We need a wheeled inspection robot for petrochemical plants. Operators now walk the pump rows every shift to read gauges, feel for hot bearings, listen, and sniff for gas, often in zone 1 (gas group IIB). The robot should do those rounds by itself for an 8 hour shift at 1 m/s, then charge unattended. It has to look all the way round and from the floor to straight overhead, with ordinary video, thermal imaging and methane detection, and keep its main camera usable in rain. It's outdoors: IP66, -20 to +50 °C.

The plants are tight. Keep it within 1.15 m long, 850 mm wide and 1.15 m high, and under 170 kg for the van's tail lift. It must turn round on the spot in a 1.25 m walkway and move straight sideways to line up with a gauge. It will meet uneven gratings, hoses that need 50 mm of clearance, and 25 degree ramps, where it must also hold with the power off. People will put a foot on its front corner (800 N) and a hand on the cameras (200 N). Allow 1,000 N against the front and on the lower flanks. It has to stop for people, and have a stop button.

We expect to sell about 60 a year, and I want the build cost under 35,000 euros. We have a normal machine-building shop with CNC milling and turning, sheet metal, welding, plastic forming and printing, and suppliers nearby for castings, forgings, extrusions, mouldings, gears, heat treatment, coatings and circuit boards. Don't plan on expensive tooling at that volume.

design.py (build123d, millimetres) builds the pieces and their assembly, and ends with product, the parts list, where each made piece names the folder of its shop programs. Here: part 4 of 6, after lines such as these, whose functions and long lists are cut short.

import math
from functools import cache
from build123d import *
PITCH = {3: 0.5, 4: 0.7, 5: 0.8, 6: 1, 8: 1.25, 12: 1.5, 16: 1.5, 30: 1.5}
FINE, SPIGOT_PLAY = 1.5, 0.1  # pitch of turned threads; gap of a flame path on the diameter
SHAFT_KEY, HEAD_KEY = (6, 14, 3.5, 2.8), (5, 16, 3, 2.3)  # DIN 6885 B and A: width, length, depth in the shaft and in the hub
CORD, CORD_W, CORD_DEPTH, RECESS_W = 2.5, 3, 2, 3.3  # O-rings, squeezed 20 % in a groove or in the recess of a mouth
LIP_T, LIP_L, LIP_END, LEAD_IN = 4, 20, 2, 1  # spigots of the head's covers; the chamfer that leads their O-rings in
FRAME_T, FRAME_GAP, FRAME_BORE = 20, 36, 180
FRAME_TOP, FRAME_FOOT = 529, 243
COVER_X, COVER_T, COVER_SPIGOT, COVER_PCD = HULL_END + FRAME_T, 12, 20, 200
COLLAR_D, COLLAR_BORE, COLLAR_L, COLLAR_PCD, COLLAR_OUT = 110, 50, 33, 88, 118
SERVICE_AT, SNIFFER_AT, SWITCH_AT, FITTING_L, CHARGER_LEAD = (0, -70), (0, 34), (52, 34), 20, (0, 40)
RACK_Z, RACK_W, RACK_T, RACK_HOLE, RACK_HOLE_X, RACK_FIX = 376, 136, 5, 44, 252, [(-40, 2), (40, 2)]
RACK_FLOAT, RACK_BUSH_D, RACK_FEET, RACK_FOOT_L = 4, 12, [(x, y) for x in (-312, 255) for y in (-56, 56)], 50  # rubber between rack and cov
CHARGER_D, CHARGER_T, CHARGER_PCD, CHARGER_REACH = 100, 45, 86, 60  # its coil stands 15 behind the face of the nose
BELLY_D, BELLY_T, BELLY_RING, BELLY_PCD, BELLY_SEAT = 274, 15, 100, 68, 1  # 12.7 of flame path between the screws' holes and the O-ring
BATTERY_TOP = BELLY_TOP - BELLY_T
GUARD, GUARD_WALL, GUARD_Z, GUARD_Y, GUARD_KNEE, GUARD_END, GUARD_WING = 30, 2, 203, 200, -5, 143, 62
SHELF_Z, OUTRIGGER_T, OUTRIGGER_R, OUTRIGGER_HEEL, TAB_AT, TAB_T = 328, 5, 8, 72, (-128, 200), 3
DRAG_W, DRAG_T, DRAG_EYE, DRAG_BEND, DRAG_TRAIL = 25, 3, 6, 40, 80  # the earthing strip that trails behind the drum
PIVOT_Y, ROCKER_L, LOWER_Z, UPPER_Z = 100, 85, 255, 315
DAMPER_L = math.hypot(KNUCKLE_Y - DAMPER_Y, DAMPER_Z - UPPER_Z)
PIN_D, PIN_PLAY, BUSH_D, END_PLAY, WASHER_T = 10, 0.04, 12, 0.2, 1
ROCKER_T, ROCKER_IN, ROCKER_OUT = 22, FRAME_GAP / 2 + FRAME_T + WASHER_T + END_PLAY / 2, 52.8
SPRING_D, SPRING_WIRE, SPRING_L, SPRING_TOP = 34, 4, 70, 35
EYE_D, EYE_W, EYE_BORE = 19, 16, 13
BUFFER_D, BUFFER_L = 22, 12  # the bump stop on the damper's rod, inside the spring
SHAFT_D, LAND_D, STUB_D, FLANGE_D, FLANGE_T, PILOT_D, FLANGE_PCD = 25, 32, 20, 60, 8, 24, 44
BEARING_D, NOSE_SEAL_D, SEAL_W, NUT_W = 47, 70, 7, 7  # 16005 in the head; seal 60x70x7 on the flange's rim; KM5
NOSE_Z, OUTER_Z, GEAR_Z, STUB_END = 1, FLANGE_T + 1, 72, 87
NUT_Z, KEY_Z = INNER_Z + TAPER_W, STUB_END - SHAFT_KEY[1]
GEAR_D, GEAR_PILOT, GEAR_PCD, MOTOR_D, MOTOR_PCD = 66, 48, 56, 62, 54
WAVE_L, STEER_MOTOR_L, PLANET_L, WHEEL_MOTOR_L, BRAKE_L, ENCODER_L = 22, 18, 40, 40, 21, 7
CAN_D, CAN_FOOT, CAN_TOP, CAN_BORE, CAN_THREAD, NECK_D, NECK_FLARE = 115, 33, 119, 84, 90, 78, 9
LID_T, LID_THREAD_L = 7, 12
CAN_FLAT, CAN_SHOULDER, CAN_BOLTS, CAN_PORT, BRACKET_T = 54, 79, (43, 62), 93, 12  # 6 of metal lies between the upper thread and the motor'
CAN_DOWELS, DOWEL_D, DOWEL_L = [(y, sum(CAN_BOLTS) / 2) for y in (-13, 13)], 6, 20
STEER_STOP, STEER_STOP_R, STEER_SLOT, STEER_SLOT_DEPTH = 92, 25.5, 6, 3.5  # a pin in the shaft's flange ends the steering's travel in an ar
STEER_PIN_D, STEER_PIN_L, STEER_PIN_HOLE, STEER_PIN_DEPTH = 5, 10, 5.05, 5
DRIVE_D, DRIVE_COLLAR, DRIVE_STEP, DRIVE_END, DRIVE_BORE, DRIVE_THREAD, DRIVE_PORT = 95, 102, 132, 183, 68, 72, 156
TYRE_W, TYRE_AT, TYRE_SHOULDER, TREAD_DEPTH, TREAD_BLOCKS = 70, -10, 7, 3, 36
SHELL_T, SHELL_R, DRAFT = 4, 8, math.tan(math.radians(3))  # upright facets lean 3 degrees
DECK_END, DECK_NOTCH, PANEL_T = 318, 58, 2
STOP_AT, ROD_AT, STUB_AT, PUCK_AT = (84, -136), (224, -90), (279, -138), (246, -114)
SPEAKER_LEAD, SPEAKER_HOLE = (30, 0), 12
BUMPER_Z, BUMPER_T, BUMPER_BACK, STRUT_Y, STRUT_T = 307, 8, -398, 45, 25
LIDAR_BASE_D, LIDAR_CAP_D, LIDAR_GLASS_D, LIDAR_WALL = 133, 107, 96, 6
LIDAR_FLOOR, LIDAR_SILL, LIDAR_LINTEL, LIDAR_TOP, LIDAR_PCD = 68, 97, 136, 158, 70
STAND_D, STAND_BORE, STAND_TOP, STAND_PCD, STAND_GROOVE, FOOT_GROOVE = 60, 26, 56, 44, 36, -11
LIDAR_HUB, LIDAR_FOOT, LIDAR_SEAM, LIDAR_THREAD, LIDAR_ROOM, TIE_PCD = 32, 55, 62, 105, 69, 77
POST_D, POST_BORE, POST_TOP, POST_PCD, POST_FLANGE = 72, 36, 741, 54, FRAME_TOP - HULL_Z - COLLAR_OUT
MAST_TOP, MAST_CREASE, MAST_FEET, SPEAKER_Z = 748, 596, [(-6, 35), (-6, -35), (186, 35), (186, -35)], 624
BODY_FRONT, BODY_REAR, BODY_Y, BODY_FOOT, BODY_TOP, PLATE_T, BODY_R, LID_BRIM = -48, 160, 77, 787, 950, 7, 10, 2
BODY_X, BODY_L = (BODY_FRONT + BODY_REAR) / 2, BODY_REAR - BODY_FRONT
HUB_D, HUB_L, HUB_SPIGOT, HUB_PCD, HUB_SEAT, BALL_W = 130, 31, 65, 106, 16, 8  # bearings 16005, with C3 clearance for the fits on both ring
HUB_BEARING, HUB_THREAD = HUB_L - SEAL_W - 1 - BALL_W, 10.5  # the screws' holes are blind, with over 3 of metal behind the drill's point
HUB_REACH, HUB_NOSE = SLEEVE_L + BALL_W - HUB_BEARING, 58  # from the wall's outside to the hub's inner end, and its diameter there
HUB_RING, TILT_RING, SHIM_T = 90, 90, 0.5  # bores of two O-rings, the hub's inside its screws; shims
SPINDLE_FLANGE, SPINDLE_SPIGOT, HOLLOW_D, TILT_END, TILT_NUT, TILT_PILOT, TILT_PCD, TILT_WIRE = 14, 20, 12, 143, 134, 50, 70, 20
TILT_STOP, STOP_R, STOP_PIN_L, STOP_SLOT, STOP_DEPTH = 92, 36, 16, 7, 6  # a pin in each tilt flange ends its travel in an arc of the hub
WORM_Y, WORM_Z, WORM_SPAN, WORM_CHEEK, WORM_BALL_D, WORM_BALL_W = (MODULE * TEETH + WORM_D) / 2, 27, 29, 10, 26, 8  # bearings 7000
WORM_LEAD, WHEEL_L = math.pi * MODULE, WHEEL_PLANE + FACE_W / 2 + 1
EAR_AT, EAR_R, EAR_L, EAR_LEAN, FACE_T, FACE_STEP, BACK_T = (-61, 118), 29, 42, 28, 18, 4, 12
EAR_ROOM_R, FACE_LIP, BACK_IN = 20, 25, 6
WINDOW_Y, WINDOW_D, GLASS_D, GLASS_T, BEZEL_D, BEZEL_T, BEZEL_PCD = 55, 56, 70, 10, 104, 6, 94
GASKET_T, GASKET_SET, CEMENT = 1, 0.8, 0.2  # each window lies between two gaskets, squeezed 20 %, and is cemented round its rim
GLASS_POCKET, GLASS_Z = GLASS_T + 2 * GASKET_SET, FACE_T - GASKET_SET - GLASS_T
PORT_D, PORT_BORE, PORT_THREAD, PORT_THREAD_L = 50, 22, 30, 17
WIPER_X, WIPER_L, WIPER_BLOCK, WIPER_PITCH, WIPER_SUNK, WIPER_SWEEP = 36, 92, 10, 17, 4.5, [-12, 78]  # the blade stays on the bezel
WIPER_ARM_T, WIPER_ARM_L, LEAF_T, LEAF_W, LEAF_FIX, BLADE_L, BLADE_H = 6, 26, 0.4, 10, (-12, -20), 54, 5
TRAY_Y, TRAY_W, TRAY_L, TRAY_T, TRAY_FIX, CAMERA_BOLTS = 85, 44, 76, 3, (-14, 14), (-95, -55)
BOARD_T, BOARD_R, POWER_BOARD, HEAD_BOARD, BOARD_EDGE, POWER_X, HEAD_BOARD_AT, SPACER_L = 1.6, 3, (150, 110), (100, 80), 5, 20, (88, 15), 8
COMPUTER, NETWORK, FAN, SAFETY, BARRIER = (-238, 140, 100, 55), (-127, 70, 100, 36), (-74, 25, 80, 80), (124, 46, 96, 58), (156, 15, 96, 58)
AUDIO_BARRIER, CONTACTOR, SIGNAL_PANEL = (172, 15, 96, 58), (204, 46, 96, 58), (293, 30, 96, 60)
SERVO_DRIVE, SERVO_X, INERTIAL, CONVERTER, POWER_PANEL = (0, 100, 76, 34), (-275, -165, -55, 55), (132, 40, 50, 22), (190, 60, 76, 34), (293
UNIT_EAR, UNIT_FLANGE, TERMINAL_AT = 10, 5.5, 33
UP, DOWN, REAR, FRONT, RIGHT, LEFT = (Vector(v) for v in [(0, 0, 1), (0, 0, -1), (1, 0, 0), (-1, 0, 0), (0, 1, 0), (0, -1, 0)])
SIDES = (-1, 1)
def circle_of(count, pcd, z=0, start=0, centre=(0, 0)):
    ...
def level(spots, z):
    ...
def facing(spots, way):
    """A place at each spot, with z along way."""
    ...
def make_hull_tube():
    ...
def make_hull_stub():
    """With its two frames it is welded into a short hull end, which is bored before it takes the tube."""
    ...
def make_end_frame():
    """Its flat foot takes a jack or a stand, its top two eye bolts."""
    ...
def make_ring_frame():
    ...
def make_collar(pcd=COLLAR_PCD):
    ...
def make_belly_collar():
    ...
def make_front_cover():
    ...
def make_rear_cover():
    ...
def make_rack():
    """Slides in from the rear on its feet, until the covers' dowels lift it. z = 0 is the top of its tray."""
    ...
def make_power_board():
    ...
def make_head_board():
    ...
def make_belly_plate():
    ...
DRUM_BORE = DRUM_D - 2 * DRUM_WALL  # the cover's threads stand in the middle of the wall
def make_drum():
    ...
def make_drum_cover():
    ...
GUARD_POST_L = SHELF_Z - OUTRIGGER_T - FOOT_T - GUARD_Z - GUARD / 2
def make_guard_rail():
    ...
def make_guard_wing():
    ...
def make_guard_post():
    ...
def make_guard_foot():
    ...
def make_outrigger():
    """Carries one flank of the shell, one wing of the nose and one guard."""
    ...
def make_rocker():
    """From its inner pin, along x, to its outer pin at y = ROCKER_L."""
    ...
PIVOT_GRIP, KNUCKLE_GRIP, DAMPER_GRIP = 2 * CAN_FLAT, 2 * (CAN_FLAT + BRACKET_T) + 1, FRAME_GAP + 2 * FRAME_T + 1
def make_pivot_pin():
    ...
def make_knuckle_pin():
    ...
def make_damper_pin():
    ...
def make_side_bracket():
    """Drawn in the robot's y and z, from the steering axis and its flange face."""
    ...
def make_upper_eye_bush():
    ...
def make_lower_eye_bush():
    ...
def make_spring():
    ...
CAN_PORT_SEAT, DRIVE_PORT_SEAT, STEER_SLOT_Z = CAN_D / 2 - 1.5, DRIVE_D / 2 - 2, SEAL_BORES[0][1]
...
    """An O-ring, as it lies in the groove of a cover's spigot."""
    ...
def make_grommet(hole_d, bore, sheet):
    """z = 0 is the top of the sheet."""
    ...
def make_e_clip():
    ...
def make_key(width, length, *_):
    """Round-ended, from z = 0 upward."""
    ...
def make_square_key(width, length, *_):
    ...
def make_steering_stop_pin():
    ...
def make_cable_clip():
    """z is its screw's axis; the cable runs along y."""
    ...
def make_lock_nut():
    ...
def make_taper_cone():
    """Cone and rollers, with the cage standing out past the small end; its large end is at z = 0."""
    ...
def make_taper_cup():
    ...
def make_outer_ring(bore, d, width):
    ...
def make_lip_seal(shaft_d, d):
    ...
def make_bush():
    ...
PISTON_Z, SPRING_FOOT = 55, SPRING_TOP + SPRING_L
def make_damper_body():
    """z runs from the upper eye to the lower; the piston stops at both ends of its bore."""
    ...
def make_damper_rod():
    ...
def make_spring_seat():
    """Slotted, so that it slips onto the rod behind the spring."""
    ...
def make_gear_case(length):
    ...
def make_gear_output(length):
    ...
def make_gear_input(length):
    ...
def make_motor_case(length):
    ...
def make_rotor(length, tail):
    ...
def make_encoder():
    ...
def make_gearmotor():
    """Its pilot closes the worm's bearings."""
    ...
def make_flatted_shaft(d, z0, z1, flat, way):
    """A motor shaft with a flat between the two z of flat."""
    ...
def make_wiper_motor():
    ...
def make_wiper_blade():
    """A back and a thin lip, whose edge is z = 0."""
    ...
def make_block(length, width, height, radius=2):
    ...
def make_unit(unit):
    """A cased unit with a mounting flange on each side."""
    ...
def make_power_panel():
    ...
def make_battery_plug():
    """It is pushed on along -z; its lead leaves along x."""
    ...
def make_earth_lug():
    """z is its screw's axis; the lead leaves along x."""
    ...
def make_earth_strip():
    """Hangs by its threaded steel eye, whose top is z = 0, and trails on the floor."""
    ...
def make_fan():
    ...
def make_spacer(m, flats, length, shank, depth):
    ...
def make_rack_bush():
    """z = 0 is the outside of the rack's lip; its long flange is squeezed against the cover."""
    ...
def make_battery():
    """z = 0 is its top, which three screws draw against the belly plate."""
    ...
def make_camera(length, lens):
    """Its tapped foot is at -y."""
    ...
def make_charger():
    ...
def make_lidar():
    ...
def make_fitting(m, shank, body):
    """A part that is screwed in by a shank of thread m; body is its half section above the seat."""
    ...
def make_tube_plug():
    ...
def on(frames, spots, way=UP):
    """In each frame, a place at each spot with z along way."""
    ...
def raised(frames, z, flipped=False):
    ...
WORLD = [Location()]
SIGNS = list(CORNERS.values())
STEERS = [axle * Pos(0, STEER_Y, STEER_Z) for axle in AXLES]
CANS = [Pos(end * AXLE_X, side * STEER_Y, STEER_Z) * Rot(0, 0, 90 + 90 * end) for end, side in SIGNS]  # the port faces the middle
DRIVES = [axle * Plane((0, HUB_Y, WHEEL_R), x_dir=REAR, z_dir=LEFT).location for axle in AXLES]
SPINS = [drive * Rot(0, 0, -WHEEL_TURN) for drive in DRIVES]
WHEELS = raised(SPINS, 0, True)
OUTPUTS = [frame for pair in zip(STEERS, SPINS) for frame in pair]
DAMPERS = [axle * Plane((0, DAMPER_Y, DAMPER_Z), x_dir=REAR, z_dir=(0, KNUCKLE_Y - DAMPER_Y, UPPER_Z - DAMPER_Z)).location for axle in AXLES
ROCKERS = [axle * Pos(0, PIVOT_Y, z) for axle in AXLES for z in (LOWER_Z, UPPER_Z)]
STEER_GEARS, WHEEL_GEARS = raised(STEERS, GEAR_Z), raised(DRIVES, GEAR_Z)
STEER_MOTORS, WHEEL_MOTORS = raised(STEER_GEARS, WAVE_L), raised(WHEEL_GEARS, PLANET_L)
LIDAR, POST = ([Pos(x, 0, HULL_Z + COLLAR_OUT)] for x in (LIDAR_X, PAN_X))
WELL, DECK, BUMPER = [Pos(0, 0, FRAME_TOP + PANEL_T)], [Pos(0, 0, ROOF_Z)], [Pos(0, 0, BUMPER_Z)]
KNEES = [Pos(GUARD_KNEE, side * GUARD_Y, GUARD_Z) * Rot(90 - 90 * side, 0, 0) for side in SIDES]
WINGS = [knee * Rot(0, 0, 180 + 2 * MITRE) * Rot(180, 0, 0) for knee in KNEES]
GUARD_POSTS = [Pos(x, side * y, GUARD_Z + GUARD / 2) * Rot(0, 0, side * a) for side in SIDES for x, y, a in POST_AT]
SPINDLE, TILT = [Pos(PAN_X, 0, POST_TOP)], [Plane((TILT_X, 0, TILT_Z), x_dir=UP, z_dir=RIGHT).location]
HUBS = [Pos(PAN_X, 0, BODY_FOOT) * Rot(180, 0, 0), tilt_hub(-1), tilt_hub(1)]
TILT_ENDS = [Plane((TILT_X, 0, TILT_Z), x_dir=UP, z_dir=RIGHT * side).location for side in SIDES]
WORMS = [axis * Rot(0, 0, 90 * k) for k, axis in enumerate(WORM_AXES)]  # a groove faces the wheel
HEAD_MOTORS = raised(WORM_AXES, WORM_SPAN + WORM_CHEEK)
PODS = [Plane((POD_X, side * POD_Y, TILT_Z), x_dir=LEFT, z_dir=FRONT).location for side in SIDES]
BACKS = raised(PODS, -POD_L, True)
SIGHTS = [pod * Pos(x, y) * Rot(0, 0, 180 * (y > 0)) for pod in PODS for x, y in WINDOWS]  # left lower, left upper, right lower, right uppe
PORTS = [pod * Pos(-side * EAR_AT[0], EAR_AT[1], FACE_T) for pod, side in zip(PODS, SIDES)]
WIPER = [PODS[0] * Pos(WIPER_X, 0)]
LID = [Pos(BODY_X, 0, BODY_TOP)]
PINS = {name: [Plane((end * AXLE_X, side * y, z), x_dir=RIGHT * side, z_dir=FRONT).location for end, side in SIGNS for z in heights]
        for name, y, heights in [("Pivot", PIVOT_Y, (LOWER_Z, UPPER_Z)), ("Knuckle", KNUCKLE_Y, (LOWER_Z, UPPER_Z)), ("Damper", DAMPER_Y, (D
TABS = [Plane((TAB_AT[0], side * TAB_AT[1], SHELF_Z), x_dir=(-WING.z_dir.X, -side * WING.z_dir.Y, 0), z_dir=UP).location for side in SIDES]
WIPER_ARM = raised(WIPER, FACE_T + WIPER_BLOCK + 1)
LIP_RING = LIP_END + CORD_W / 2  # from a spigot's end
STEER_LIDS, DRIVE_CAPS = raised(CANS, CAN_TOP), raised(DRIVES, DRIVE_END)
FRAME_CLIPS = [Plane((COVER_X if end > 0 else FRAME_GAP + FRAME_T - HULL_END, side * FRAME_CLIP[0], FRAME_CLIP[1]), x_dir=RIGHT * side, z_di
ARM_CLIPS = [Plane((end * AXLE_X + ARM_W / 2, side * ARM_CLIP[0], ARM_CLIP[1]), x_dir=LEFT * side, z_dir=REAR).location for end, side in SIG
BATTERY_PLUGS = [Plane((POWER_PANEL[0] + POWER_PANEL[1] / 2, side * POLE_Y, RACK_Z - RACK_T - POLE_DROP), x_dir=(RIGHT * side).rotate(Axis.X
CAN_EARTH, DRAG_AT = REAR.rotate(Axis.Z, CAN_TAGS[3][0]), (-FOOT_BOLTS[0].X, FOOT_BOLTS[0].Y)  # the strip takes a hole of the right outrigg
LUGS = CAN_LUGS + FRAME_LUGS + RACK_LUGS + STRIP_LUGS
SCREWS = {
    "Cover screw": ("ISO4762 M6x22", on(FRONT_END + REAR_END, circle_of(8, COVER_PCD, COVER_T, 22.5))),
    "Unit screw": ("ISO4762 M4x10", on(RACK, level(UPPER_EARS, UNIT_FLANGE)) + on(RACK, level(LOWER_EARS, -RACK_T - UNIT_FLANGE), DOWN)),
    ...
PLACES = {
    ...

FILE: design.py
    "Battery": [Pos(0, 0, BATTERY_TOP)], "Battery plug": BATTERY_PLUGS, "Earth lug": LUGS, "Earth strip": [Pos(*DRAG_AT, SHELF_Z - OUTRIGGER_T)],
    "Outrigger": [Rot(0, 0, 90 - 90 * side) for side in SIDES],
    "Guard rail": KNEES, "Guard wing": WINGS, "Guard post": [post * Rot(0, -90, 0) for post in GUARD_POSTS], "Guard foot": [Pos(post.position + UP * GUARD_POST_L) for post in GUARD_POSTS],
    "Tube plug": [frame * Pos(length, 0) * Rot(0, 90, 0) for pair in zip(KNEES, WINGS) for frame, length in zip(pair, (GUARD_END - GUARD_KNEE, GUARD_WING))],

    "Rocker": ROCKERS, "Bush": [p for rocker in ROCKERS for s in SIDES for p in on([rocker], [(s * ROCKER_OUT, y, 0) for y in (0, ROCKER_L)], REAR * s)],
    "Thrust washer": [p for rocker in ROCKERS for s in SIDES for p in on([rocker], [(s * (FRAME_GAP / 2 + FRAME_T), 0, 0)], REAR * s)],
    **{f"{name} pin": frames for name, frames in PINS.items()},
    **{f"{name} clip": raised(PINS[name], grip / 2 + 0.025) for name, grip in [("Pivot", PIVOT_GRIP), ("Knuckle", KNUCKLE_GRIP), ("Damper", DAMPER_GRIP)]},
    "Damper body": DAMPERS, "Damper rod": DAMPERS, "Spring": raised(DAMPERS, SPRING_TOP), "Spring seat": raised(DAMPERS, SPRING_FOOT), "Bump stop": raised(DAMPERS, SPRING_FOOT - BUFFER_L),
    **{f"{name} eye bush": [p for damper in DAMPERS for s in SIDES for p in on([damper], [(s * EYE_W / 2, 0, z)], REAR * s)] for name, z in [("Upper", 0), ("Lower", DAMPER_L)]},
    "Side bracket": [steer * Plane.YZ.offset(x).location for steer in STEERS for x in (-CAN_FLAT - BRACKET_T, CAN_FLAT)],
    "Bracket dowel": [p for steer in STEERS for s in SIDES for p in on([steer], [(s * (CAN_FLAT - DOWEL_L / 2), y, z) for y, z in CAN_DOWELS], REAR * s)],
    "Steering can": CANS, "Steering lid": STEER_LIDS, "Steering seal": raised(CANS, CAN_TOP - 1), "Steering gland": on(CANS, [(CAN_PORT_SEAT, 0, CAN_PORT)], REAR),
    "Output shaft": OUTPUTS, "Lip seal": raised(OUTPUTS, NOSE_Z), "Shaft nut": raised(OUTPUTS, NUT_Z), "Shaft key": [frame * Rot(0, 0, a) * Pos(STUB_D / 2 - SHAFT_KEY[2], 0, KEY_Z) for frame in OUTPUTS for a in (0, 180)],
    "Steering stop pin": on(CANS, [(-STEER_STOP_R, 0, FLANGE_T - STEER_PIN_DEPTH)]),
    **dict.fromkeys(["Taper cone", "Taper cup"], [p for frame in OUTPUTS for p in raised([frame], OUTER_Z) + raised([frame], NUT_Z, True)]),
    **dict.fromkeys(["Strain wave case", "Strain wave output", "Wave generator"], STEER_GEARS),
    "Steering motor": STEER_MOTORS, "Steering rotor": STEER_MOTORS, "Steering encoder": raised(STEER_MOTORS, STEER_MOTOR_L),
    "Swivel arm": STEERS, "Drive can": DRIVES, "Drive cap": DRIVE_CAPS, "Drive seal": raised(DRIVES, DRIVE_END - 1),
    **{name: [p for drive, (_, side) in zip(DRIVES, SIGNS) for p in on([drive], [(way * side * DRIVE_PORT_SEAT, 0, DRIVE_PORT)], REAR * (way * side))] for name, way in [("Drive gland", 1), ("Stopping plug", -1)]},
    "Planet case": WHEEL_GEARS, "Planet carrier": raised(SPINS, GEAR_Z), "Sun pinion": WHEEL_GEARS,
    "Wheel motor": WHEEL_MOTORS, "Wheel rotor": WHEEL_MOTORS, "Wheel brake": raised(WHEEL_MOTORS, WHEEL_MOTOR_L), "Wheel encoder": raised(WHEEL_MOTORS, WHEEL_MOTOR_L + BRAKE_L),
    "Wheel": WHEELS, "Tyre": raised(WHEELS, TYRE_AT), "Frame clip": FRAME_CLIPS, "Arm clip": ARM_CLIPS,

    "Bumper strut": [Pos(-COVER_X, s * STRUT_Y, BUMPER_Z) for s in SIDES], "Bumper plate": BUMPER, "Safety edge": BUMPER,
    **dict.fromkeys(["Nose bracket", "Nose", "Shell", "Mast front", "Mast back"], WORLD), "Trough": WELL, "Rear deck": WELL,
    "Shell nut": [p for side in SIDES for p in facing(shell_screws(side, SHELL_T + OUTRIGGER_T), -flank_way(side))] + facing(nose_screws(SHELL_T + TAB_T), -CHIN.z_dir),
    "Nose tab": TABS, "Tab nut": raised(TABS, TAB_T), "Mast nut": on(WORLD, level(MAST_FEET, FRAME_TOP), DOWN), "Trough grommet": on(WELL, level([SPEAKER_LEAD], 0)),
    "Stop button": on(DECK, level([STOP_AT], 0)), "Button nut": on(DECK, level([STOP_AT], -SHELL_T), DOWN),
    **{name: on(DECK, level([at], 0)) for name, at in [("Rod aerial", ROD_AT), ("Stub aerial", STUB_AT), ("Patch aerial", PUCK_AT)]},
    "Aerial nut": on(DECK, level([ROD_AT, STUB_AT, PUCK_AT], -PANEL_T), DOWN), "Loudspeaker": raised([SPEAKER], -PANEL_T, True),
    "Lidar stand": LIDAR, "Lidar base": LIDAR, "Lidar": raised(LIDAR, LIDAR_FLOOR), "Lidar window": raised(LIDAR, LIDAR_SILL - 10), "Lidar cap": LIDAR, "Mast post": POST,
    "Lidar ring": LIDAR, "Lidar seal": raised(LIDAR, LIDAR_SEAM + CORD_DEPTH / 2), "Stand seal": raised(LIDAR, STAND_GROOVE + CORD_W / 2),
    "Collar seal": raised(LIDAR + POST, FOOT_GROOVE + CORD_W / 2), "Post seal": raised(SPINDLE, -CORD_DEPTH / 2),

    "Pan spindle": SPINDLE, "Bearing hub": HUBS, "Hub seal": raised(HUBS, HUB_L, True), "Hub face seal": raised(HUBS, CORD_DEPTH / 2),
    **dict.fromkeys(["Hub inner ring", "Hub outer ring"], [p for hub in HUBS for z in (-HUB_REACH, HUB_BEARING) for p in raised([hub], z)]),
    "Hub sleeve": raised(HUBS, BALL_W - HUB_REACH), "Wheel spacer": raised(HUBS[:2], -HUB_REACH, True), "Tilt shim": raised(TILT, TILT_SHOULDER),
    "Body floor": [Pos(BODY_X, 0, BODY_FOOT)], "Centre body": [Pos(BODY_X, 0, BODY_FLOOR)], "Body lid": LID,
    "Body seal": [Pos(BODY_X, 0, z) for z in (BODY_FLOOR + LIP_L - LIP_RING, BODY_TOP - LIP_L + LIP_RING)],
    "Head board": [Pos(*HEAD_BOARD_AT, BODY_TOP - LID_SOLID - SPACER_L) * Rot(180, 0, 0)],
    "Worm wheel": raised(SPINDLE, SPINDLE_WHEEL) + [TILT[0] * Pos(0, 0, TILT_WHEEL_Y + WHEEL_L) * Rot(180, 0, 0)], "Worm bracket": [PAN_DRIVE, TILT_DRIVE], "Worm": WORMS, "Worm shim": raised(WORMS, -WORM_END - SHIM_T),
    "Head motor": HEAD_MOTORS, "Head motor shaft": raised(WORMS, WORM_SPAN + WORM_CHEEK),
    **dict.fromkeys(["Worm inner ring", "Worm outer ring"], [p for worm in WORMS for z in (-WORM_END, WORM_SPAN) for p in raised([worm], z)]),
    "Head key": [frame * Pos(SHAFT_D / 2 - HEAD_KEY[2], 0, z) for frame, z in [(SPINDLE[0], SPINDLE_KEY_SEAT[0]), (TILT[0], TILT_KEY_SEATS[1][0]), *((end, TILT_KEY) for end in TILT_ENDS)]],
    "Head nut": raised(SPINDLE, SPINDLE_NUT) + raised(TILT_ENDS, TILT_NUT),
    "Slip ring": raised(SPINDLE, SPINDLE_L), "Slip ring rotor": raised(SPINDLE, SPINDLE_L), "Slip ring strap": raised([PAN_DRIVE], STRAP_Z),
    "Tilt shaft": TILT, "Tilt flange": TILT_ENDS, "Stop pin": on(TILT_ENDS, [(STOP_R, 0, TILT_SEAT - STOP_DEPTH)]), "Flange seal": raised(TILT_ENDS, TILT_FACE - CORD_DEPTH / 2),
    "Left housing": PODS[:1], "Right housing": PODS[1:], "Left face": PODS[:1], "Right face": PODS[1:], "Housing back": BACKS, "Camera tray": PODS,
    "Face seal": [pod * Pos(0, 0, LIP_RING - FACE_LIP) * Rot(0, 90 + 90 * side, 0) for pod, side in zip(PODS, SIDES)], "Back seal": raised(BACKS, LIP_RING - LIP_L),
    "Zoom camera": SIGHTS[:1], "Thermal camera": SIGHTS[1:2], "Wide camera": SIGHTS[2:3], "Methane detector": SIGHTS[3:],
    "Wiped window": raised(SIGHTS[:1], GLASS_Z), "Germanium window": raised(SIGHTS[1:2], GLASS_Z), "Window": raised(SIGHTS[2:], GLASS_Z),
    "Window heater": raised(SIGHTS[::2], GLASS_Z, True), "Bezel": raised(SIGHTS, FACE_T),
    "Window gasket": [p for z in (GLASS_Z, FACE_T) for p in raised(SIGHTS, z - (GASKET_SET + GASKET_T) / 2)],
    "Desiccant": [pod * Pos(-side * 36, 0, POD_FLOOR) for pod, side in zip(PODS, SIDES)], "Terminal": [pod * Pos(side * TERMINAL_AT, 0, POD_FLOOR) for pod, side in zip(PODS, SIDES)],
    "Port ring": PORTS, "Port seal": raised(PORTS, -CORD_DEPTH / 2), "Port glass": PORTS, "Lamp": PORTS,
    "Wiper motor": WIPER, "Wiper shaft": WIPER, "Wiper block": raised(WIPER, FACE_T), "Wiper arm": WIPER_ARM, "Wiper spring": WIPER_ARM,
    "Wiper blade": [WIPER[0] * Pos(0, BLADE_L / 2 - WIPER_L, FACE_T + BEZEL_T)], "Wiper seal": raised(WIPER, FACE_T + 1),
    **{name: frames for name, (_, frames) in SCREWS.items()},
}

def placed(name, piece=None):
    piece = make_screw(SCREWS[name][0]) if piece is None else piece
    return [place * piece for place in PLACES[name]]


if __name__ == "__main__":
    assembly = Compound(children=[
        *placed("Hull tube", make_hull_tube()),  # Hull tube
        *placed("Hull stub", make_hull_stub()),  # Hull stub
        *placed("End frame", make_end_frame()),  # End frame
        *placed("Ring frame", make_ring_frame()),  # Ring frame
        *placed("Collar", make_collar()),  # Collar
        *placed("Belly collar", make_belly_collar()),  # Belly collar
        *placed("Front cover", make_front_cover()),  # Front cover
        *placed("Rear cover", make_rear_cover()),  # Rear cover
        *placed("Cover seal", make_o_ring(FRAME_BORE - 5.5, 3)),  # Cover seal
        *placed("Rack dowel", round_part([(0, 0), (3.5, 0), (4, 0.5), (4, 26), (1.5, 34), (0, 34)])),  # Rack dowel
        *placed("Rack bush", make_rack_bush()),  # Rack bush
        *placed("Charger", make_charger()),  # Charger
        *placed("Charger spacer", make_spacer(5, 10, CHARGER_REACH, 10, 12)),  # Charger spacer
        *placed("Service socket", make_fitting(16, FITTING_L, [(15, 0), (15, 20), (13, 22)])),  # Service socket
        *placed("Gas sensor", make_fitting(16, FITTING_L, [(16, 0), (16, 8), (14, 8), (14, 26), (12, 28)])),  # Gas sensor
        *placed("Main switch", make_fitting(16, FITTING_L, [(14, 0), (14, 10), (10, 12), (10, 20), (9, 21)])),  # Main switch
        *placed("Hull gland", make_gland(16)),  # Hull gland
        *placed("Small gland", make_gland(12)),  # Small gland
        *placed("Rack", make_rack()),  # Rack
        *placed("Rack foot", make_spacer(4, 7, RACK_FOOT_L, RACK_T, 0)),  # Rack foot
        *placed("Rack grommet", make_grommet(RACK_HOLE, 38, RACK_T)),  # Rack grommet
        *placed("Computer", make_unit(COMPUTER)),  # Computer
        *placed("Network unit", make_unit(NETWORK)),  # Network unit
        *placed("Inertial unit", make_unit(INERTIAL)),  # Inertial unit
        *placed("Converter", make_unit(CONVERTER)),  # Converter
        *placed("Contactor", make_unit(CONTACTOR)),  # Contactor
        *placed("Safety controller", make_unit(SAFETY)),  # Safety controller
        *placed("Barrier", make_unit(BARRIER)),  # Barrier
        *placed("Audio barrier", make_unit(AUDIO_BARRIER)),  # Audio barrier
        *placed("Fan", make_fan()),  # Fan
        *placed("Signal panel", make_unit(SIGNAL_PANEL)),  # Signal panel
        *placed("Power panel", make_power_panel()),  # Power panel
        *placed("Servo drive", make_unit(SERVO_DRIVE)),  # Servo drive
        *placed("Board spacer", make_spacer(3, 5.5, SPACER_L, RACK_T, 6)),  # Board spacer
        *placed("Power board", make_power_board()),  # Power board
        *placed("Belly plate", make_belly_plate()),  # Belly plate
        *placed("Belly seal", make_o_ring(BELLY_RING, CORD)),  # Belly seal
        *placed("Drum", make_drum()),  # Drum
        *placed("Drum cover", make_drum_cover()),  # Drum cover
        *placed("Drum seal", make_o_ring(DRUM_BORE - 5, 3)),  # Drum seal
        *placed("Battery", make_battery()),  # Battery
        *placed("Battery plug", make_battery_plug()),  # Battery plug
        *placed("Earth lug", make_earth_lug()),  # Earth lug
        *placed("Earth strip", make_earth_strip()),  # Earth strip
        *placed("Outrigger", make_outrigger()),  # Outrigger
        *placed("Guard rail", make_guard_rail()),  # Guard rail
        *placed("Guard wing", make_guard_wing()),  # Guard wing
        *placed("Guard post", make_guard_post()),  # Guard post
        *placed("Guard foot", make_guard_foot()),  # Guard foot
        *placed("Tube plug", make_tube_plug()),  # Tube plug
        *placed("Rocker", make_rocker()),  # Rocker
        *placed("Bush", make_bush()),  # Bush
        *placed("Thrust washer", ring(PIN_D + 0.2, 18, 0, WASHER_T)),  # Thrust washer
        *placed("Pivot pin", make_pivot_pin()),  # Pivot pin
        *placed("Knuckle pin", make_knuckle_pin()),  # Knuckle pin
        *placed("Damper pin", make_damper_pin()),  # Damper pin
        *placed("Pivot clip", make_e_clip()),  # Pivot clip
        *placed("Knuckle clip", make_e_clip()),  # Knuckle clip
        *placed("Damper clip", make_e_clip()),  # Damper clip
        *placed("Damper body", make_damper_body()),  # Damper body
        *placed("Damper rod", make_damper_rod()),  # Damper rod
        *placed("Spring", make_spring()),  # Spring
        *placed("Spring seat", make_spring_seat()),  # Spring seat
        *placed("Bump stop", ring(8, BUFFER_D, 0, BUFFER_L)),  # Bump stop
        *placed("Upper eye bush", make_upper_eye_bush()),  # Upper eye bush
        *placed("Lower eye bush", make_lower_eye_bush()),  # Lower eye bush
        *placed("Side bracket", make_side_bracket()),  # Side bracket
        *placed("Bracket dowel", ring(0, DOWEL_D, 0, DOWEL_L)),  # Bracket dowel
        *placed("Steering can", make_steering_can()),  # Steering can
        *placed("Steering lid", make_steering_lid()),  # Steering lid
        *placed("Steering seal", make_o_ring(CAN_THREAD, CORD)),  # Steering seal
        *placed("Steering gland", make_gland(16)),  # Steering gland
        *placed("Output shaft", make_output_shaft()),  # Output shaft
        *placed("Steering stop pin", make_steering_stop_pin()),  # Steering stop pin
        *placed("Lip seal", make_lip_seal(FLANGE_D, NOSE_SEAL_D)),  # Lip seal
        *placed("Shaft nut", make_lock_nut()),  # Shaft nut
        *placed("Shaft key", make_square_key(*SHAFT_KEY)),  # Shaft key
        *placed("Taper cone", make_taper_cone()),  # Taper cone
        *placed("Taper cup", make_taper_cup()),  # Taper cup
        *placed("Strain wave case", make_gear_case(WAVE_L)),  # Strain wave case
        *placed("Strain wave output", make_gear_output(WAVE_L)),  # Strain wave output
        *placed("Wave generator", make_gear_input(WAVE_L)),  # Wave generator
        *placed("Steering motor", make_motor_case(STEER_MOTOR_L)),  # Steering motor
        *placed("Steering rotor", make_rotor(STEER_MOTOR_L, ENCODER_L)),  # Steering rotor
        *placed("Steering encoder", make_encoder()),  # Steering encoder
        *placed("Swivel arm", make_swivel_arm()),  # Swivel arm
        *placed("Drive can", make_drive_can()),  # Drive can
        *placed("Drive cap", make_drive_cap()),  # Drive cap
        *placed("Drive seal", make_o_ring(DRIVE_THREAD, CORD)),  # Drive seal
        *placed("Drive gland", make_gland(16)),  # Drive gland
        *placed("Stopping plug", make_stopping_plug()),  # Stopping plug
        *placed("Planet case", make_gear_case(PLANET_L)),  # Planet case
        *placed("Planet carrier", make_gear_output(PLANET_L)),  # Planet carrier
        *placed("Sun pinion", make_gear_input(PLANET_L)),  # Sun pinion
        *placed("Wheel motor", make_motor_case(WHEEL_MOTOR_L)),  # Wheel motor
        *placed("Wheel rotor", make_rotor(WHEEL_MOTOR_L, BRAKE_L + ENCODER_L)),  # Wheel rotor
        *placed("Wheel brake", ring(8.4, 46, 0, BRAKE_L)),  # Wheel brake
        *placed("Wheel encoder", make_encoder()),  # Wheel encoder
        *placed("Wheel", make_wheel()),  # Wheel
        *placed("Tyre", make_tyre()),  # Tyre
        *placed("Frame clip", make_cable_clip()),  # Frame clip
        *placed("Arm clip", make_cable_clip()),  # Arm clip
        *placed("Bumper strut", make_bumper_strut()),  # Bumper strut
        *placed("Bumper plate", make_bumper_plate()),  # Bumper plate
        *placed("Safety edge", make_safety_edge()),  # Safety edge
        *placed("Nose bracket", make_nose_bracket()),  # Nose bracket
        *placed("Nose", make_nose()),  # Nose
        *placed("Shell", make_shell()),  # Shell
        *placed("Mast front", make_mast_front()),  # Mast front
        *placed("Mast back", make_mast_back()),  # Mast back
        *placed("Trough", make_trough()),  # Trough
        *placed("Rear deck", make_rear_deck()),  # Rear deck
        *placed("Shell nut", make_clinch_nut(5)),  # Shell nut
        *placed("Nose tab", make_nose_tab()),  # Nose tab
        *placed("Tab nut", make_clinch_nut(5)),  # Tab nut
        *placed("Mast nut", make_clinch_nut(4)),  # Mast nut
        *placed("Trough grommet", make_grommet(SPEAKER_HOLE, 6, PANEL_T)),  # Trough grommet
        *placed("Stop button", make_fitting(20, 42, [(14, 0), (14, 5), (12, 6), (12, 20), (10, 25), (5, 28)])),  # Stop button
        *placed("Button nut", make_thin_nut(20, 30)),  # Button nut
        *placed("Rod aerial", make_fitting(12, 14, [(11, 0), (11, 66), (10, 67)])),  # Rod aerial
        *placed("Stub aerial", make_fitting(12, 14, [(15, 0), (15, 4), (12, 6), (9, 30), (8, 31)])),  # Stub aerial
        *placed("Patch aerial", make_fitting(12, 14, [(19, 0), (19, 3), (16, 5)])),  # Patch aerial
        *placed("Aerial nut", make_thin_nut(12, 18)),  # Aerial nut
        *placed("Loudspeaker", round_part([(20, 0), (25, 0), (25, 8), (16, 22), (0, 22), (0, 5), (20, 2)])),  # Loudspeaker
        *placed("Lidar stand", make_lidar_stand()),  # Lidar stand
        *placed("Lidar base", make_lidar_base()),  # Lidar base
        *placed("Lidar", make_lidar()),  # Lidar
        *placed("Lidar window", ring(LIDAR_GLASS_D - 2 * LIDAR_WALL, LIDAR_GLASS_D, 0, LIDAR_LINTEL - LIDAR_SILL + 20)),  # Lidar window
        *placed("Lidar cap", make_lidar_cap()),  # Lidar cap
        *placed("Mast post", make_mast_post()),  # Mast post
        *placed("Lidar ring", make_lidar_ring()),  # Lidar ring
        *placed("Lidar seal", make_o_ring(LIDAR_THREAD, CORD)),  # Lidar seal
        *placed("Stand seal", make_o_ring(STAND_D - 2 * CORD_DEPTH, CORD)),  # Stand seal
        *placed("Collar seal", make_o_ring(COLLAR_BORE - 2 * CORD_DEPTH, CORD)),  # Collar seal
        *placed("Post seal", make_o_ring(POST_BORE, CORD)),  # Post seal
        *placed("Pan spindle", make_pan_spindle()),  # Pan spindle
        *placed("Bearing hub", make_bearing_hub()),  # Bearing hub
        *placed("Hub seal", make_lip_seal(LAND_D, BEARING_D)),  # Hub seal
        *placed("Hub face seal", make_o_ring(HUB_RING, CORD)),  # Hub face seal
        *placed("Hub inner ring", ring(SHAFT_D, 32, 0, BALL_W)),  # Hub inner ring
        *placed("Hub outer ring", make_outer_ring(32.06, BEARING_D, BALL_W)),  # Hub outer ring
        *placed("Hub sleeve", make_hub_sleeve()),  # Hub sleeve
        *placed("Wheel spacer", make_wheel_spacer()),  # Wheel spacer
        *placed("Tilt shim", ring(SHAFT_D + 0.1, 30, 0, SHIM_T)),  # Tilt shim
        *placed("Body floor", make_body_floor()),  # Body floor
        *placed("Centre body", make_centre_body()),  # Centre body
        *placed("Body lid", make_body_lid()),  # Body lid
        *placed("Body seal", make_lip_ring(body_mouth)),  # Body seal
        *placed("Head board", make_head_board()),  # Head board
        *placed("Worm wheel", make_worm_wheel()),  # Worm wheel
        *placed("Worm bracket", make_worm_bracket()),  # Worm bracket
        *placed("Worm", make_worm()),  # Worm
        *placed("Worm shim", ring(20, WORM_BALL_D - 0.1, 0, SHIM_T)),  # Worm shim
        *placed("Head motor", make_gearmotor()),  # Head motor
        *placed("Head motor shaft", make_flatted_shaft(6, -21, 19.9, (-21, -6), 1)),  # Head motor shaft
        *placed("Worm inner ring", ring(10, 15, 0, WORM_BALL_W)),  # Worm inner ring
        *placed("Worm outer ring", make_outer_ring(15.06, WORM_BALL_D, WORM_BALL_W)),  # Worm outer ring
        *placed("Head key", make_key(*HEAD_KEY)),  # Head key
        *placed("Head nut", make_lock_nut()),  # Head nut
        *placed("Slip ring", round_part([(0, -20), (5.95, -20), (5.95, 0), (11, 0), (11, 2), (4.05, 2), (4.05, -15), (0, -15)])),  # Slip ring
        *placed("Slip ring rotor", ring(0, 8, -14.9, 12)),  # Slip ring rotor
        *placed("Slip ring strap", make_slip_ring_strap()),  # Slip ring strap
        *placed("Tilt shaft", make_tilt_shaft()),  # Tilt shaft
        *placed("Tilt flange", make_tilt_flange()),  # Tilt flange
        *placed("Stop pin", ring(0, DOWEL_D, 0, STOP_PIN_L)),  # Stop pin
        *placed("Flange seal", make_o_ring(TILT_RING, CORD)),  # Flange seal
        *placed("Left housing", make_left_housing()),  # Left housing
        *placed("Right housing", make_right_housing()),  # Right housing
        *placed("Left face", make_left_face()),  # Left face
        *placed("Right face", make_right_face()),  # Right face
        *placed("Housing back", make_housing_back()),  # Housing back
        *placed("Camera tray", make_camera_tray()),  # Camera tray
        *placed("Face seal", make_lip_ring(face_mouth)),  # Face seal
        *placed("Back seal", make_lip_ring(back_mouth)),  # Back seal
        *placed("Zoom camera", make_camera(90, 44)),  # Zoom camera
        *placed("Thermal camera", make_camera(66, 40)),  # Thermal camera
        *placed("Wide camera", make_camera(66, 34)),  # Wide camera
        *placed("Methane detector", make_camera(84, 44)),  # Methane detector
        *placed("Wiped window", round_part([(0, 0), (GLASS_D / 2, 0), (GLASS_D / 2, GLASS_T), (WINDOW_D / 2 - 0.2, GLASS_T), (WINDOW_D / 2 - 0.2, GLASS_T + GASKET_SET + BEZEL_T), (0, GLASS_T + GASKET_SET + BEZEL_T)])),  # Wiped window
        *placed("Germanium window", ring(0, GLASS_D, 0, GLASS_T)),  # Germanium window
        *placed("Window", ring(0, GLASS_D, 0, GLASS_T)),  # Window
        *placed("Window heater", ring(47, WINDOW_D - 1, 0, 0.5)),  # Window heater
        *placed("Bezel", make_bezel()),  # Bezel
        *placed("Window gasket", make_window_gasket()),  # Window gasket
        *placed("Desiccant", make_block(20, 60, 10, 4)),  # Desiccant
        *placed("Terminal", make_block(16, 44, 12, 1)),  # Terminal
        *placed("Port ring", make_port_ring()),  # Port ring
        *placed("Port seal", make_o_ring(PORT_THREAD, CORD)),  # Port seal
        *placed("Port glass", ring(0, 24, -7, 3)),  # Port glass
        *placed("Lamp", ring(0, 24, -28, -7.5)),  # Lamp
        *placed("Wiper motor", make_wiper_motor()),  # Wiper motor
        *placed("Wiper shaft", make_flatted_shaft(6, -15.9, FACE_T + WIPER_BLOCK + 8, (FACE_T + WIPER_BLOCK + 0.5, 40), 1)),  # Wiper shaft
        *placed("Wiper block", make_wiper_block()),  # Wiper block
        *placed("Wiper arm", make_wiper_arm()),  # Wiper arm
        *placed("Wiper spring", make_wiper_spring()),  # Wiper spring
        *placed("Wiper blade", make_wiper_blade()),  # Wiper blade
        *placed("Wiper seal", make_o_ring(6, 1.5)),  # Wiper seal
        *placed("Cover screw"),  # Cover screw
        *placed("Unit screw"),  # Unit screw
        *placed("Board screw"),  # Board screw
        *placed("Charger screw"),  # Charger screw
        *placed("Belly screw"),  # Belly screw
        *placed("Battery screw"),  # Battery screw
        *placed("Drum screw"),  # Drum screw
        *placed("Outrigger screw"),  # Outrigger screw
        *placed("Guard screw"),  # Guard screw
        *placed("Bracket screw"),  # Bracket screw
        *placed("Steering gear screw"),  # Steering gear screw
        *placed("Steering motor screw"),  # Steering motor screw
        *placed("Wheel gear screw"),  # Wheel gear screw
        *placed("Wheel motor screw"),  # Wheel motor screw
        *placed("Steering lid lock"),  # Steering lid lock
        *placed("Drive cap lock"),  # Drive cap lock
        *placed("Lidar lock"),  # Lidar lock
        *placed("Port lock"),  # Port lock
        *placed("Earth screw"),  # Earth screw
        *placed("Strip screw"),  # Strip screw
        *placed("Frame clip screw"),  # Frame clip screw
        *placed("Arm clip screw"),  # Arm clip screw
        *placed("Arm screw"),  # Arm screw
        *placed("Toe screw"),  # Toe screw
        *placed("Knee screw"),  # Knee screw
        *placed("Wheel screw"),  # Wheel screw
        *placed("Strut screw"),  # Strut screw
        *placed("Bumper screw"),  # Bumper screw
        *placed("Shell screw"),  # Shell screw
        *placed("Nose screw"),  # Nose screw
        *placed("Tab screw"),  # Tab screw
        *placed("Deck screw"),  # Deck screw
        *placed("Trough screw"),  # Trough screw
        *placed("Mast screw"),  # Mast screw
        *placed("Stand screw"),  # Stand screw
        *placed("Lidar base screw"),  # Lidar base screw
        *placed("Lidar screw"),  # Lidar screw
        *placed("Lidar tie"),  # Lidar tie
        *placed("Post screw"),  # Post screw
        *placed("Spindle screw"),  # Spindle screw
        *placed("Hub screw"),  # Hub screw
        *placed("Floor screw"),  # Floor screw
        *placed("Lid screw"),  # Lid screw
        *placed("Worm bracket screw"),  # Worm bracket screw
        *placed("Head motor screw"),  # Head motor screw
        *placed("Worm set screw"),  # Worm set screw
        *placed("Strap screw"),  # Strap screw
        *placed("Housing screw"),  # Housing screw
        *placed("Face screw"),  # Face screw
        *placed("Back screw"),  # Back screw
        *placed("Bezel screw"),  # Bezel screw
        *placed("Tray screw"),  # Tray screw
        *placed("Camera screw"),  # Camera screw
        *placed("Wiper screw"),  # Wiper screw
        *placed("Wiper motor screw"),  # Wiper motor screw
        *placed("Wiper spring screw"),  # Wiper spring screw
        *placed("Wiper set screw"),  # Wiper set screw
    ])

    # ======== The product

    def every(*names):
        return [f"{name}-{k + 1}" for name in names for k in range(len(PLACES[name]))]

    def share(k, parts, *names):
        """The k-th of so many equal shares of the copies of each name."""
        return [copy for name in names for size in [len(PLACES[name]) // parts] for copy in every(name)[k * size:(k + 1) * size]]

    def spot(frame, *xyz):
        return [round(v, 3) for v in (frame * Pos(*xyz or (0, 0, 0))).position]

    def heading(frame, way=UP):
        return [round(v, 6) for v in (frame * Pos(way)).position - frame.position]

    def made(name, material, finish, **more):
        return {name: {"folder": name.lower().replace(" ", "_"), "material": material, "finish": finish, **more}}

    def bought(names, what, finish, grams, **more):
        """grams: one figure, or one for each part of a unit."""
        return {name: {"bought": what, "finish": finish, "grams": g, **more} for name, g in zip(names.split(", "), grams if isinstance(grams, list) else [grams] * 9)}

    def thread(male, d, start, end, pitch=None):
        return {"male": male, "d": d, "pitch": pitch or PITCH[d], "from": list(start), "to": list(end)}

    def shank(d, length, pitch=FINE):
        return [thread(True, d, (0, 0, 0), (0, 0, -length), pitch)]

    def holes(spots, way, d, depth):
        return [thread(False, d, Vector(p), Vector(p) - way * depth) for p in spots]

    def axial(male, d, z0, z1):
        return thread(male, d, (0, 0, z0), (0, 0, z1), FINE)

    BAR, SHEET, STAINLESS, STEEL, ALLOY = "aluminium 6061-T6", "aluminium 5052-H32", "stainless steel 303", "structural steel S355", "alloy steel 42CrMo4"
    ORANGE, GREY, DARK, SILVER, BLACK = "#d85c10 paint", "#77787a paint", "#48494b paint", "#b4b5b6 paint", "#1c1c1d paint"
    STEER_MOTOR = "flat servo motor 48 V 100 W, 0.32 N m, with motor encoder and battery-backed multi-turn absolute encoder"
    WHEEL_MOTOR = "brushless motor 48 V 250 W, 0.8 N m at 3000 rpm, with spring-applied brake 24 V 1.3 N m and incremental encoder"
    DAMPER = "oil damper 151 mm between eyes, 30 mm stroke, with spring seats and cellular bump stop"
    CAMERA_FOOT = holes([(0, WINDOW_Y - TRAY_Y, z) for z in CAMERA_BOLTS], LEFT, 3, 6)

    pieces = {}
    for material, finish, names in [
        (BAR, GREY, "Hull tube, Hull stub, End frame, Ring frame, Collar, Belly collar, Front cover, Rear cover, Belly plate, Drum, Drum cover, Bumper strut, Lidar stand, Mast post, Swivel arm"),
        (BAR, BLACK, "Rocker, Wheel, Bearing hub, Tilt flange"), (BAR, GREY, "Side bracket, Wiper block, Wiper arm"), (BAR, ORANGE, "Lidar base, Lidar ring, Lidar cap"), (BAR, "aluminium", "Worm bracket"),
        (BAR, SILVER, "Centre body, Body floor, Left face, Right face, Bezel"), (BAR, GREY, "Body lid, Left housing, Right housing, Housing back"),
        (SHEET, "black aluminium", "Rack"), (SHEET, "aluminium", "Camera tray, Slip ring strap"), (SHEET, DARK, "Trough, Rear deck"), (SHEET, SILVER, "Mast front"), (SHEET, GREY, "Mast back, Nose bracket"),
        (STEEL, GREY, "Outrigger, Bumper plate, Nose tab"), (STEEL, DARK, "Guard rail, Guard wing, Guard post, Guard foot"),
        ("stainless steel 420", "stainless steel", "Pivot pin, Knuckle pin, Damper pin"), (STAINLESS, "stainless steel", "Pan spindle, Tilt shaft, Hub sleeve, Wheel spacer"), (ALLOY, "nickel", "Output shaft"),
        (ALLOY, "steel", "Worm"), ("phosphor bronze", "bronze", "Upper eye bush, Lower eye bush"), ("spring steel", BLACK, "Spring"),
        ("rubber EPDM", "black rubber", "Window gasket"), ("rubber NBR", "black rubber", "Tyre"), ("ABS", ORANGE, "Shell"), ("ABS", GREY, "Nose"),  # the tyres' rubber and the paint on the ABS are antistatic grades
        ("FR4", "green", "Power board, Head board"),
    ]:
        for name in names.split(", "):
            pieces |= made(name, material, finish)
    for can, lid, d, top in [("Steering can", "Steering lid", CAN_THREAD, CAN_TOP), ("Drive can", "Drive cap", DRIVE_THREAD, DRIVE_END)]:  # greased, drawn tight with a pin spanner and locked by the set screw
        pieces |= made(can, BAR, GREY, threads=[axial(False, d, top - 2, top - LID_THREAD_L - 0.5)]) | made(lid, BAR, GREY, threads=[axial(True, d, -2.5, -LID_THREAD_L)])
    pieces |= made("Port ring", BAR, SILVER, threads=[axial(True, PORT_THREAD, -2.5, -PORT_THREAD_L)]) | made("Wiper spring", "stainless spring steel 301", "stainless steel", flexible=True)
    pieces["Lidar base"]["threads"], pieces["Lidar ring"]["threads"] = [axial(True, LIDAR_THREAD, LIDAR_SEAM + 2.5, LIDAR_NECK)], [axial(False, LIDAR_THREAD, LIDAR_SEAM + CORD_DEPTH, LIDAR_NECK + 0.5)]
    pieces["Output shaft"]["threads"], pieces["Pan spindle"]["threads"] = [axial(True, SHAFT_D, NUT_Z - 1, GEAR_Z - 1)], [axial(True, SHAFT_D, SPINDLE_NUT - 1, SPINDLE_L)]
    pieces["Tilt shaft"]["threads"] = [axial(True, SHAFT_D, s * (TILT_NUT - 1), s * TILT_END) for s in SIDES]
    for name, side in [("Left face", 1), ("Right face", -1)]:
        pieces[name]["threads"] = holes([(side * EAR_AT[0], EAR_AT[1], FACE_T - CORD_DEPTH)], UP, PORT_THREAD, FACE_T - CORD_DEPTH)
    pieces |= {name: {"bought": size, "finish": "blackened steel" if name == "Wheel screw" else "stainless steel"} for name, (size, _) in SCREWS.items()}
    pieces |= {name: {"bought": f"{SCREWS[name][0]} 12.9", "finish": "blackened steel"} for name in ("Steering gear screw", "Wheel gear screw")}  # tightened to 4.5 N m: friction holds the reducer
    pieces |= {name: {"bought": size} for size, names in {
        "DIN6799 8": "Pivot clip, Knuckle clip, Damper clip", "ISO2338 6x20": "Bracket dowel", "ISO2338 6x16": "Stop pin",
        "ORING 100x2.5": "Belly seal", "ORING 46x2.5": "Collar seal", "ORING 56x2.5": "Stand seal", "ORING 105x2.5": "Lidar seal", "ORING 36x2.5": "Post seal",
        "ORING 90x2.5": "Steering seal, Flange seal, Hub face seal", "ORING 30x2.5": "Port seal", "ORING 6x1.5": "Wiper seal",
        "ORING 174.5x3": "Cover seal", "ORING 221x3": "Drum seal", "ORING 72x2.5": "Drive seal", "CLINCH M5": "Shell nut, Tab nut", "CLINCH M4": "Mast nut",
        "ISO4035 M20x1.5": "Button nut", "ISO4035 M12x1": "Aerial nut"}.items() for name in names.split(", ")}

    for group in [
        bought("Battery", "potted lithium-ion (NMC) battery pack 48 V 35 Ah, 1640 Wh, 13S10P of 18650 cells in two layers, with protection board (on-switch input, CAN), thermistors and 80 A fuse, "
                          "60 A continuous and 100 A for 10 s, low-temperature type that warms its own cells", "blue plastic", 10500),
        bought("Battery plug", "single-pole angled battery plug 120 A for 16 mm2, keyed and latching", "#d8500f plastic", 30),
        bought("Earth lug", "ring terminal DIN 46234 M5 for 4 mm2, tinned copper", "tin", 1.5),
        bought("Earth strip", "conductive rubber earthing strip 25 x 3 with steel eye M5", "black rubber", 60, material="rubber NBR", threads=holes([(0, 0, 0)], UP, 5, DRAG_EYE)),
        bought("Main switch", "flameproof key switch M16x1.5 with sealing ring, two poles, off - tow - on - reset, 60 V 2 A", "stainless steel", 70, threads=shank(16, FITTING_L)),
        bought("Hull gland, Steering gland, Drive gland", "flameproof cable gland M16x1.5 for 4 to 9 mm, plated brass, with sealing ring", "nickel", 35, threads=shank(16, 8)),
        bought("Small gland", "flameproof cable gland M12x1.5 for 3 to 5 mm, plated brass, with sealing ring", "nickel", 20, threads=shank(12, 8)),
        bought("Rack grommet", "rubber grommet 38 x 44 x 5", "black rubber", 4, material="rubber EPDM"),
        bought("Trough grommet", "rubber grommet 6 x 12 x 2", "black rubber", 1, material="rubber EPDM"),
        bought("Body seal", "O-ring 182 x 2.5 NBR", "black rubber", 4, material="rubber NBR"),
        bought("Face seal", "O-ring cord 2.5 NBR, cut to 658 and spliced", "black rubber", 4, material="rubber NBR"),
        bought("Back seal", "O-ring 177 x 2.5 NBR", "black rubber", 4, material="rubber NBR"),
        bought("Rack dowel", "pointed guide pin 8 m6 x 34", "stainless steel", 12),
        bought("Rack bush", "rubber mounting bush 8 x 12 x 5", "black rubber", 2, material="rubber EPDM"),
        bought("Rack foot", "nylon hexagon foot M4 x 50", "white plastic", 3, material="PA6", threads=shank(4, RACK_T, PITCH[4])),
        bought("Charger spacer", "hexagon spacer M5 x 60, male and female", "stainless steel", 40, threads=[*shank(5, 10, PITCH[5]), *holes([(0, 0, CHARGER_REACH)], UP, 5, 12)]),
        bought("Frame clip, Arm clip", "rubber-lined P-clip for 7 mm cable, M5", "stainless steel", 6),
        bought("Worm inner ring, Worm outer ring", "angular contact ball bearing 7000, 10 x 26 x 8", "steel", [6, 13]),
        bought("Tilt shim", "shim ring 25 x 30 x 0.5", "steel", 0.8),  # chosen from 0.2 to 0.8 thick, to suit the centre body
        bought("Thrust washer", "bronze thrust washer 10 x 18 x 1", "bronze", 1.5),  # chosen from 0.6 to 1.4 thick, to suit the welded frames
        bought("Worm shim", "shim ring 20 x 26 x 0.5", "steel", 0.8),  # chosen from 0.3 to 0.7 thick, so that the worm has no end play
        bought("Charger", "potted wireless charging receiver 54 V 6 A, for a gap of 15 to 40", "black plastic", 750),
        bought("Service socket", "flameproof charging and service socket M16x1.5 with cap and sealing ring, 60 V 10 A", "stainless steel", 110, threads=shank(16, FITTING_L)),
        bought("Gas sensor", "flameproof catalytic gas sensor head M16x1.5 with sealing ring, 24 V 1 W", "stainless steel", 130, threads=shank(16, FITTING_L)),
        bought("Computer", "fanless industrial computer 24 V 35 W with two CAN ports", "black aluminium", 1000),
        bought("Network unit", "Ethernet switch with Wi-Fi, 4G and GNSS radio and intrinsic-safety barriers, 24 V 10 W", "dark grey paint", 380),
        bought("Inertial unit", "inertial measurement unit 24 V 1 W, CAN", "aluminium", 70),
        bought("Converter", "DC-DC converter 48 V to 24 V 300 W", "black aluminium", 350),
        bought("Contactor", "two-channel safety contactor 60 V 100 A with mirror contacts, coils 24 V with economisers, and fuse block: 4 x 30 A, 3 x 10 A, blocking diode for the service socket", "black plastic", 520),
        bought("Safety controller", "safety controller PL d, 24 V 4 W, CAN, four force-guided outputs of 6 A, monitored reset", "yellow plastic", 260),
        bought("Barrier", "intrinsically safe switch amplifier [Ex ia] IIC, SIL 2, with line fault detection, 24 V 1 W", "blue plastic", 130),
        bought("Audio barrier", "isolating audio barrier [Ex ib] IIB for loudspeaker and microphone, passive, Uo 10 V, Io 0.4 A", "blue plastic", 110),
        bought("Fan", "ball-bearing axial fan 80 mm with foot, 24 V 3 W", "black plastic", 110),
        bought("Signal panel", "block of keyed plug-in sockets for signal, aerial and charging leads, with a link from key to battery; the blue ones partitioned off", "grey plastic", 160),
        bought("Power panel", "block of keyed feed-through sockets, each insulated from the others: two battery poles 120 A, eight hybrid motor leads 20 A, service 10 A", "grey plastic", 180),
        bought("Servo drive", "two-axis servo drive 48 V, 20 A peak an axis, CAN, with a brake output that holds at half voltage", "black aluminium", 400),
        bought("Board spacer", "hexagon spacer M3 x 8, male and female", "brass", 2, threads=[*shank(3, RACK_T, 0.5), *holes([(0, 0, SPACER_L)], UP, 3, 6)]),
        bought("Tube plug", "ribbed end plug for square tube 30 x 30 x 2", "grey plastic", 5, material="LDPE"),
        bought("Bush", "flanged plain bush 10 x 12 x 12, PTFE-lined", "bronze", 5),
        bought("Damper body, Damper rod, Spring seat", DAMPER, "black aluminium", [110, 70, 8]),
        bought("Bump stop", DAMPER, "black rubber", 3, material="rubber PU"),
        bought("Stopping plug", "flameproof stopping plug M16x1.5, with sealing ring", "nickel", 18, threads=shank(16, 8)),
        bought("Lip seal", "rotary shaft seal 60 x 70 x 7 FKM", "black rubber", 12, material="rubber FKM"),
        bought("Hub seal", "rotary shaft seal 32 x 47 x 7 FKM", "black rubber", 10, material="rubber FKM"),
        bought("Shaft nut, Head nut", "bearing lock nut KM5 M25x1.5", "steel", 25, threads=[axial(False, SHAFT_D, 0, NUT_W)]),  # sets the bearings' preload; locked with compound
        bought("Steering stop pin", "hardened dowel pin DIN 6325 5 m6 x 10", "steel", 1.5),
        bought("Shaft key", "parallel key DIN 6885 B 6 x 6 x 14", "steel", 4),
        bought("Head key", "parallel key DIN 6885 A 5 x 5 x 16", "steel", 2.9),
        bought("Taper cone, Taper cup", "tapered roller bearing 32905 25 x 42 x 12", "steel", [43, 22]),
        bought("Hub inner ring, Hub outer ring", "ball bearing 16005 C3, 25 x 47 x 8", "steel", [20, 38]),
        bought("Worm wheel", "throated worm wheel DIN 3975 ZA, module 1.5, 40 teeth, for a single-start right-hand worm of 18, CuSn12, bore 25 H7 with keyway", "bronze", 310, material="phosphor bronze"),
        bought("Strain wave case, Strain wave output, Wave generator", "strain wave reducer size 17, 100:1", "steel", [270, 110, 40]),
        bought("Planet case, Planet carrier, Sun pinion", "two-stage planetary gearbox 66 mm, 32:1", "steel", [520, 280, 40]),
        bought("Steering motor, Steering rotor, Steering encoder", STEER_MOTOR, "black aluminium", [230, 90, 25]),
        bought("Wheel motor, Wheel rotor, Wheel brake, Wheel encoder", WHEEL_MOTOR, "black aluminium", [520, 250, 220, 25]),
        bought("Safety edge", "passive rubber safety edge with end resistor, for an intrinsically safe circuit (Ex ia, 10 V 13 mA), cut to length", "#8c8d8e rubber", 330, material="rubber EPDM"),
        bought("Stop button", "flameproof emergency stop button M20x1.5, two break contacts 24 V", "#e06a14 plastic", 90, threads=shank(20, 20)),
        bought("Rod aerial", "Wi-Fi rod aerial M12x1", "grey plastic", 50, threads=shank(12, 14, 1)),
        bought("Stub aerial", "4G stub aerial M12x1", "grey plastic", 35, threads=shank(12, 14, 1)),
        bought("Patch aerial", "GNSS patch aerial M12x1", "black plastic", 25, threads=shank(12, 14, 1)),
        bought("Loudspeaker", "intrinsically safe loudspeaker and microphone Ex ib IIB T4, 50 mm, IP66, 25 ohm 0.5 W, Li 0.3 mH", "black plastic", 60),
        bought("Lidar", "compact spinning 3D lidar 24 V 8 W, Ethernet, with two switching outputs for its guard field", "#3c38b0 plastic", 480),
        bought("Lidar window", "infrared-coated glass tube 96 x 6 x 59", "#4640b4 glass", 250, material="glass"),
        bought("Head motor, Head motor shaft", "brushless servo gearmotor 30 mm, 24 V 18 W, 0.65 N m at 265 rpm, with CAN driver and multi-turn absolute encoder", "black aluminium", [250, 9]),
        bought("Slip ring, Slip ring rotor", "capsule slip ring 12 mm, 18 ways of 2 A, with Ethernet", "black plastic", [8, 4]),
        bought("Zoom camera", "block camera 1080p, 30x zoom, 12 V 5 W", "black plastic", 270, threads=CAMERA_FOOT),
        bought("Thermal camera", "thermal camera 384 x 288, 12 V 2 W", "black aluminium", 220, threads=CAMERA_FOOT),
        bought("Wide camera", "wide-angle low-light camera 12 V 3 W", "black plastic", 160, threads=CAMERA_FOOT),
        bought("Methane detector", "laser methane detector 12 V 3 W", "black aluminium", 320, threads=CAMERA_FOOT),
        bought("Wiped window", "stepped tempered glass window 70 x 16.8", "#9a9a9a glass", 135, material="glass"),
        bought("Window", "tempered glass window 70 x 10", "#9a9a9a glass", 96, material="glass"),
        bought("Germanium window", "coated germanium window 70 x 10", "#8a8a8a glass", 205, material="glass"),
        bought("Port glass", "tempered glass window 24 x 10", "#9a9a9a glass", 11, material="glass"),
        bought("Window heater", "self-regulating heating foil ring 12 V 2 W with thermal fuse", "amber plastic", 1),
        bought("Desiccant", "silica gel bag 10 g", "white plastic", 10),
        bought("Terminal", "keyed plug-in terminal block, 16 ways of 4 A", "green plastic", 10),
        bought("Lamp", "LED spot module 12 V 3 W", "aluminium", 18),
        bought("Wiper motor, Wiper shaft", "geared DC motor 25 mm with angle sensor, 24 V 0.25 A, 0.4 N m", "steel", [90, 11]),
        bought("Wiper blade", "wiper rubber with lip, 54 mm", "black rubber", 2, material="rubber EPDM"),
    ]:
        pieces |= group
    pieces["Strain wave case"]["threads"], pieces["Planet case"]["threads"] = (holes(circle_of(4, MOTOR_PCD, z), UP, 3, 9) for z in (WAVE_L, PLANET_L))

    bodies, joints, joins, loops, couples, drives, springs, stops, cables, order = {"hull": []}, [], [], [], [], [], [], [], [], []
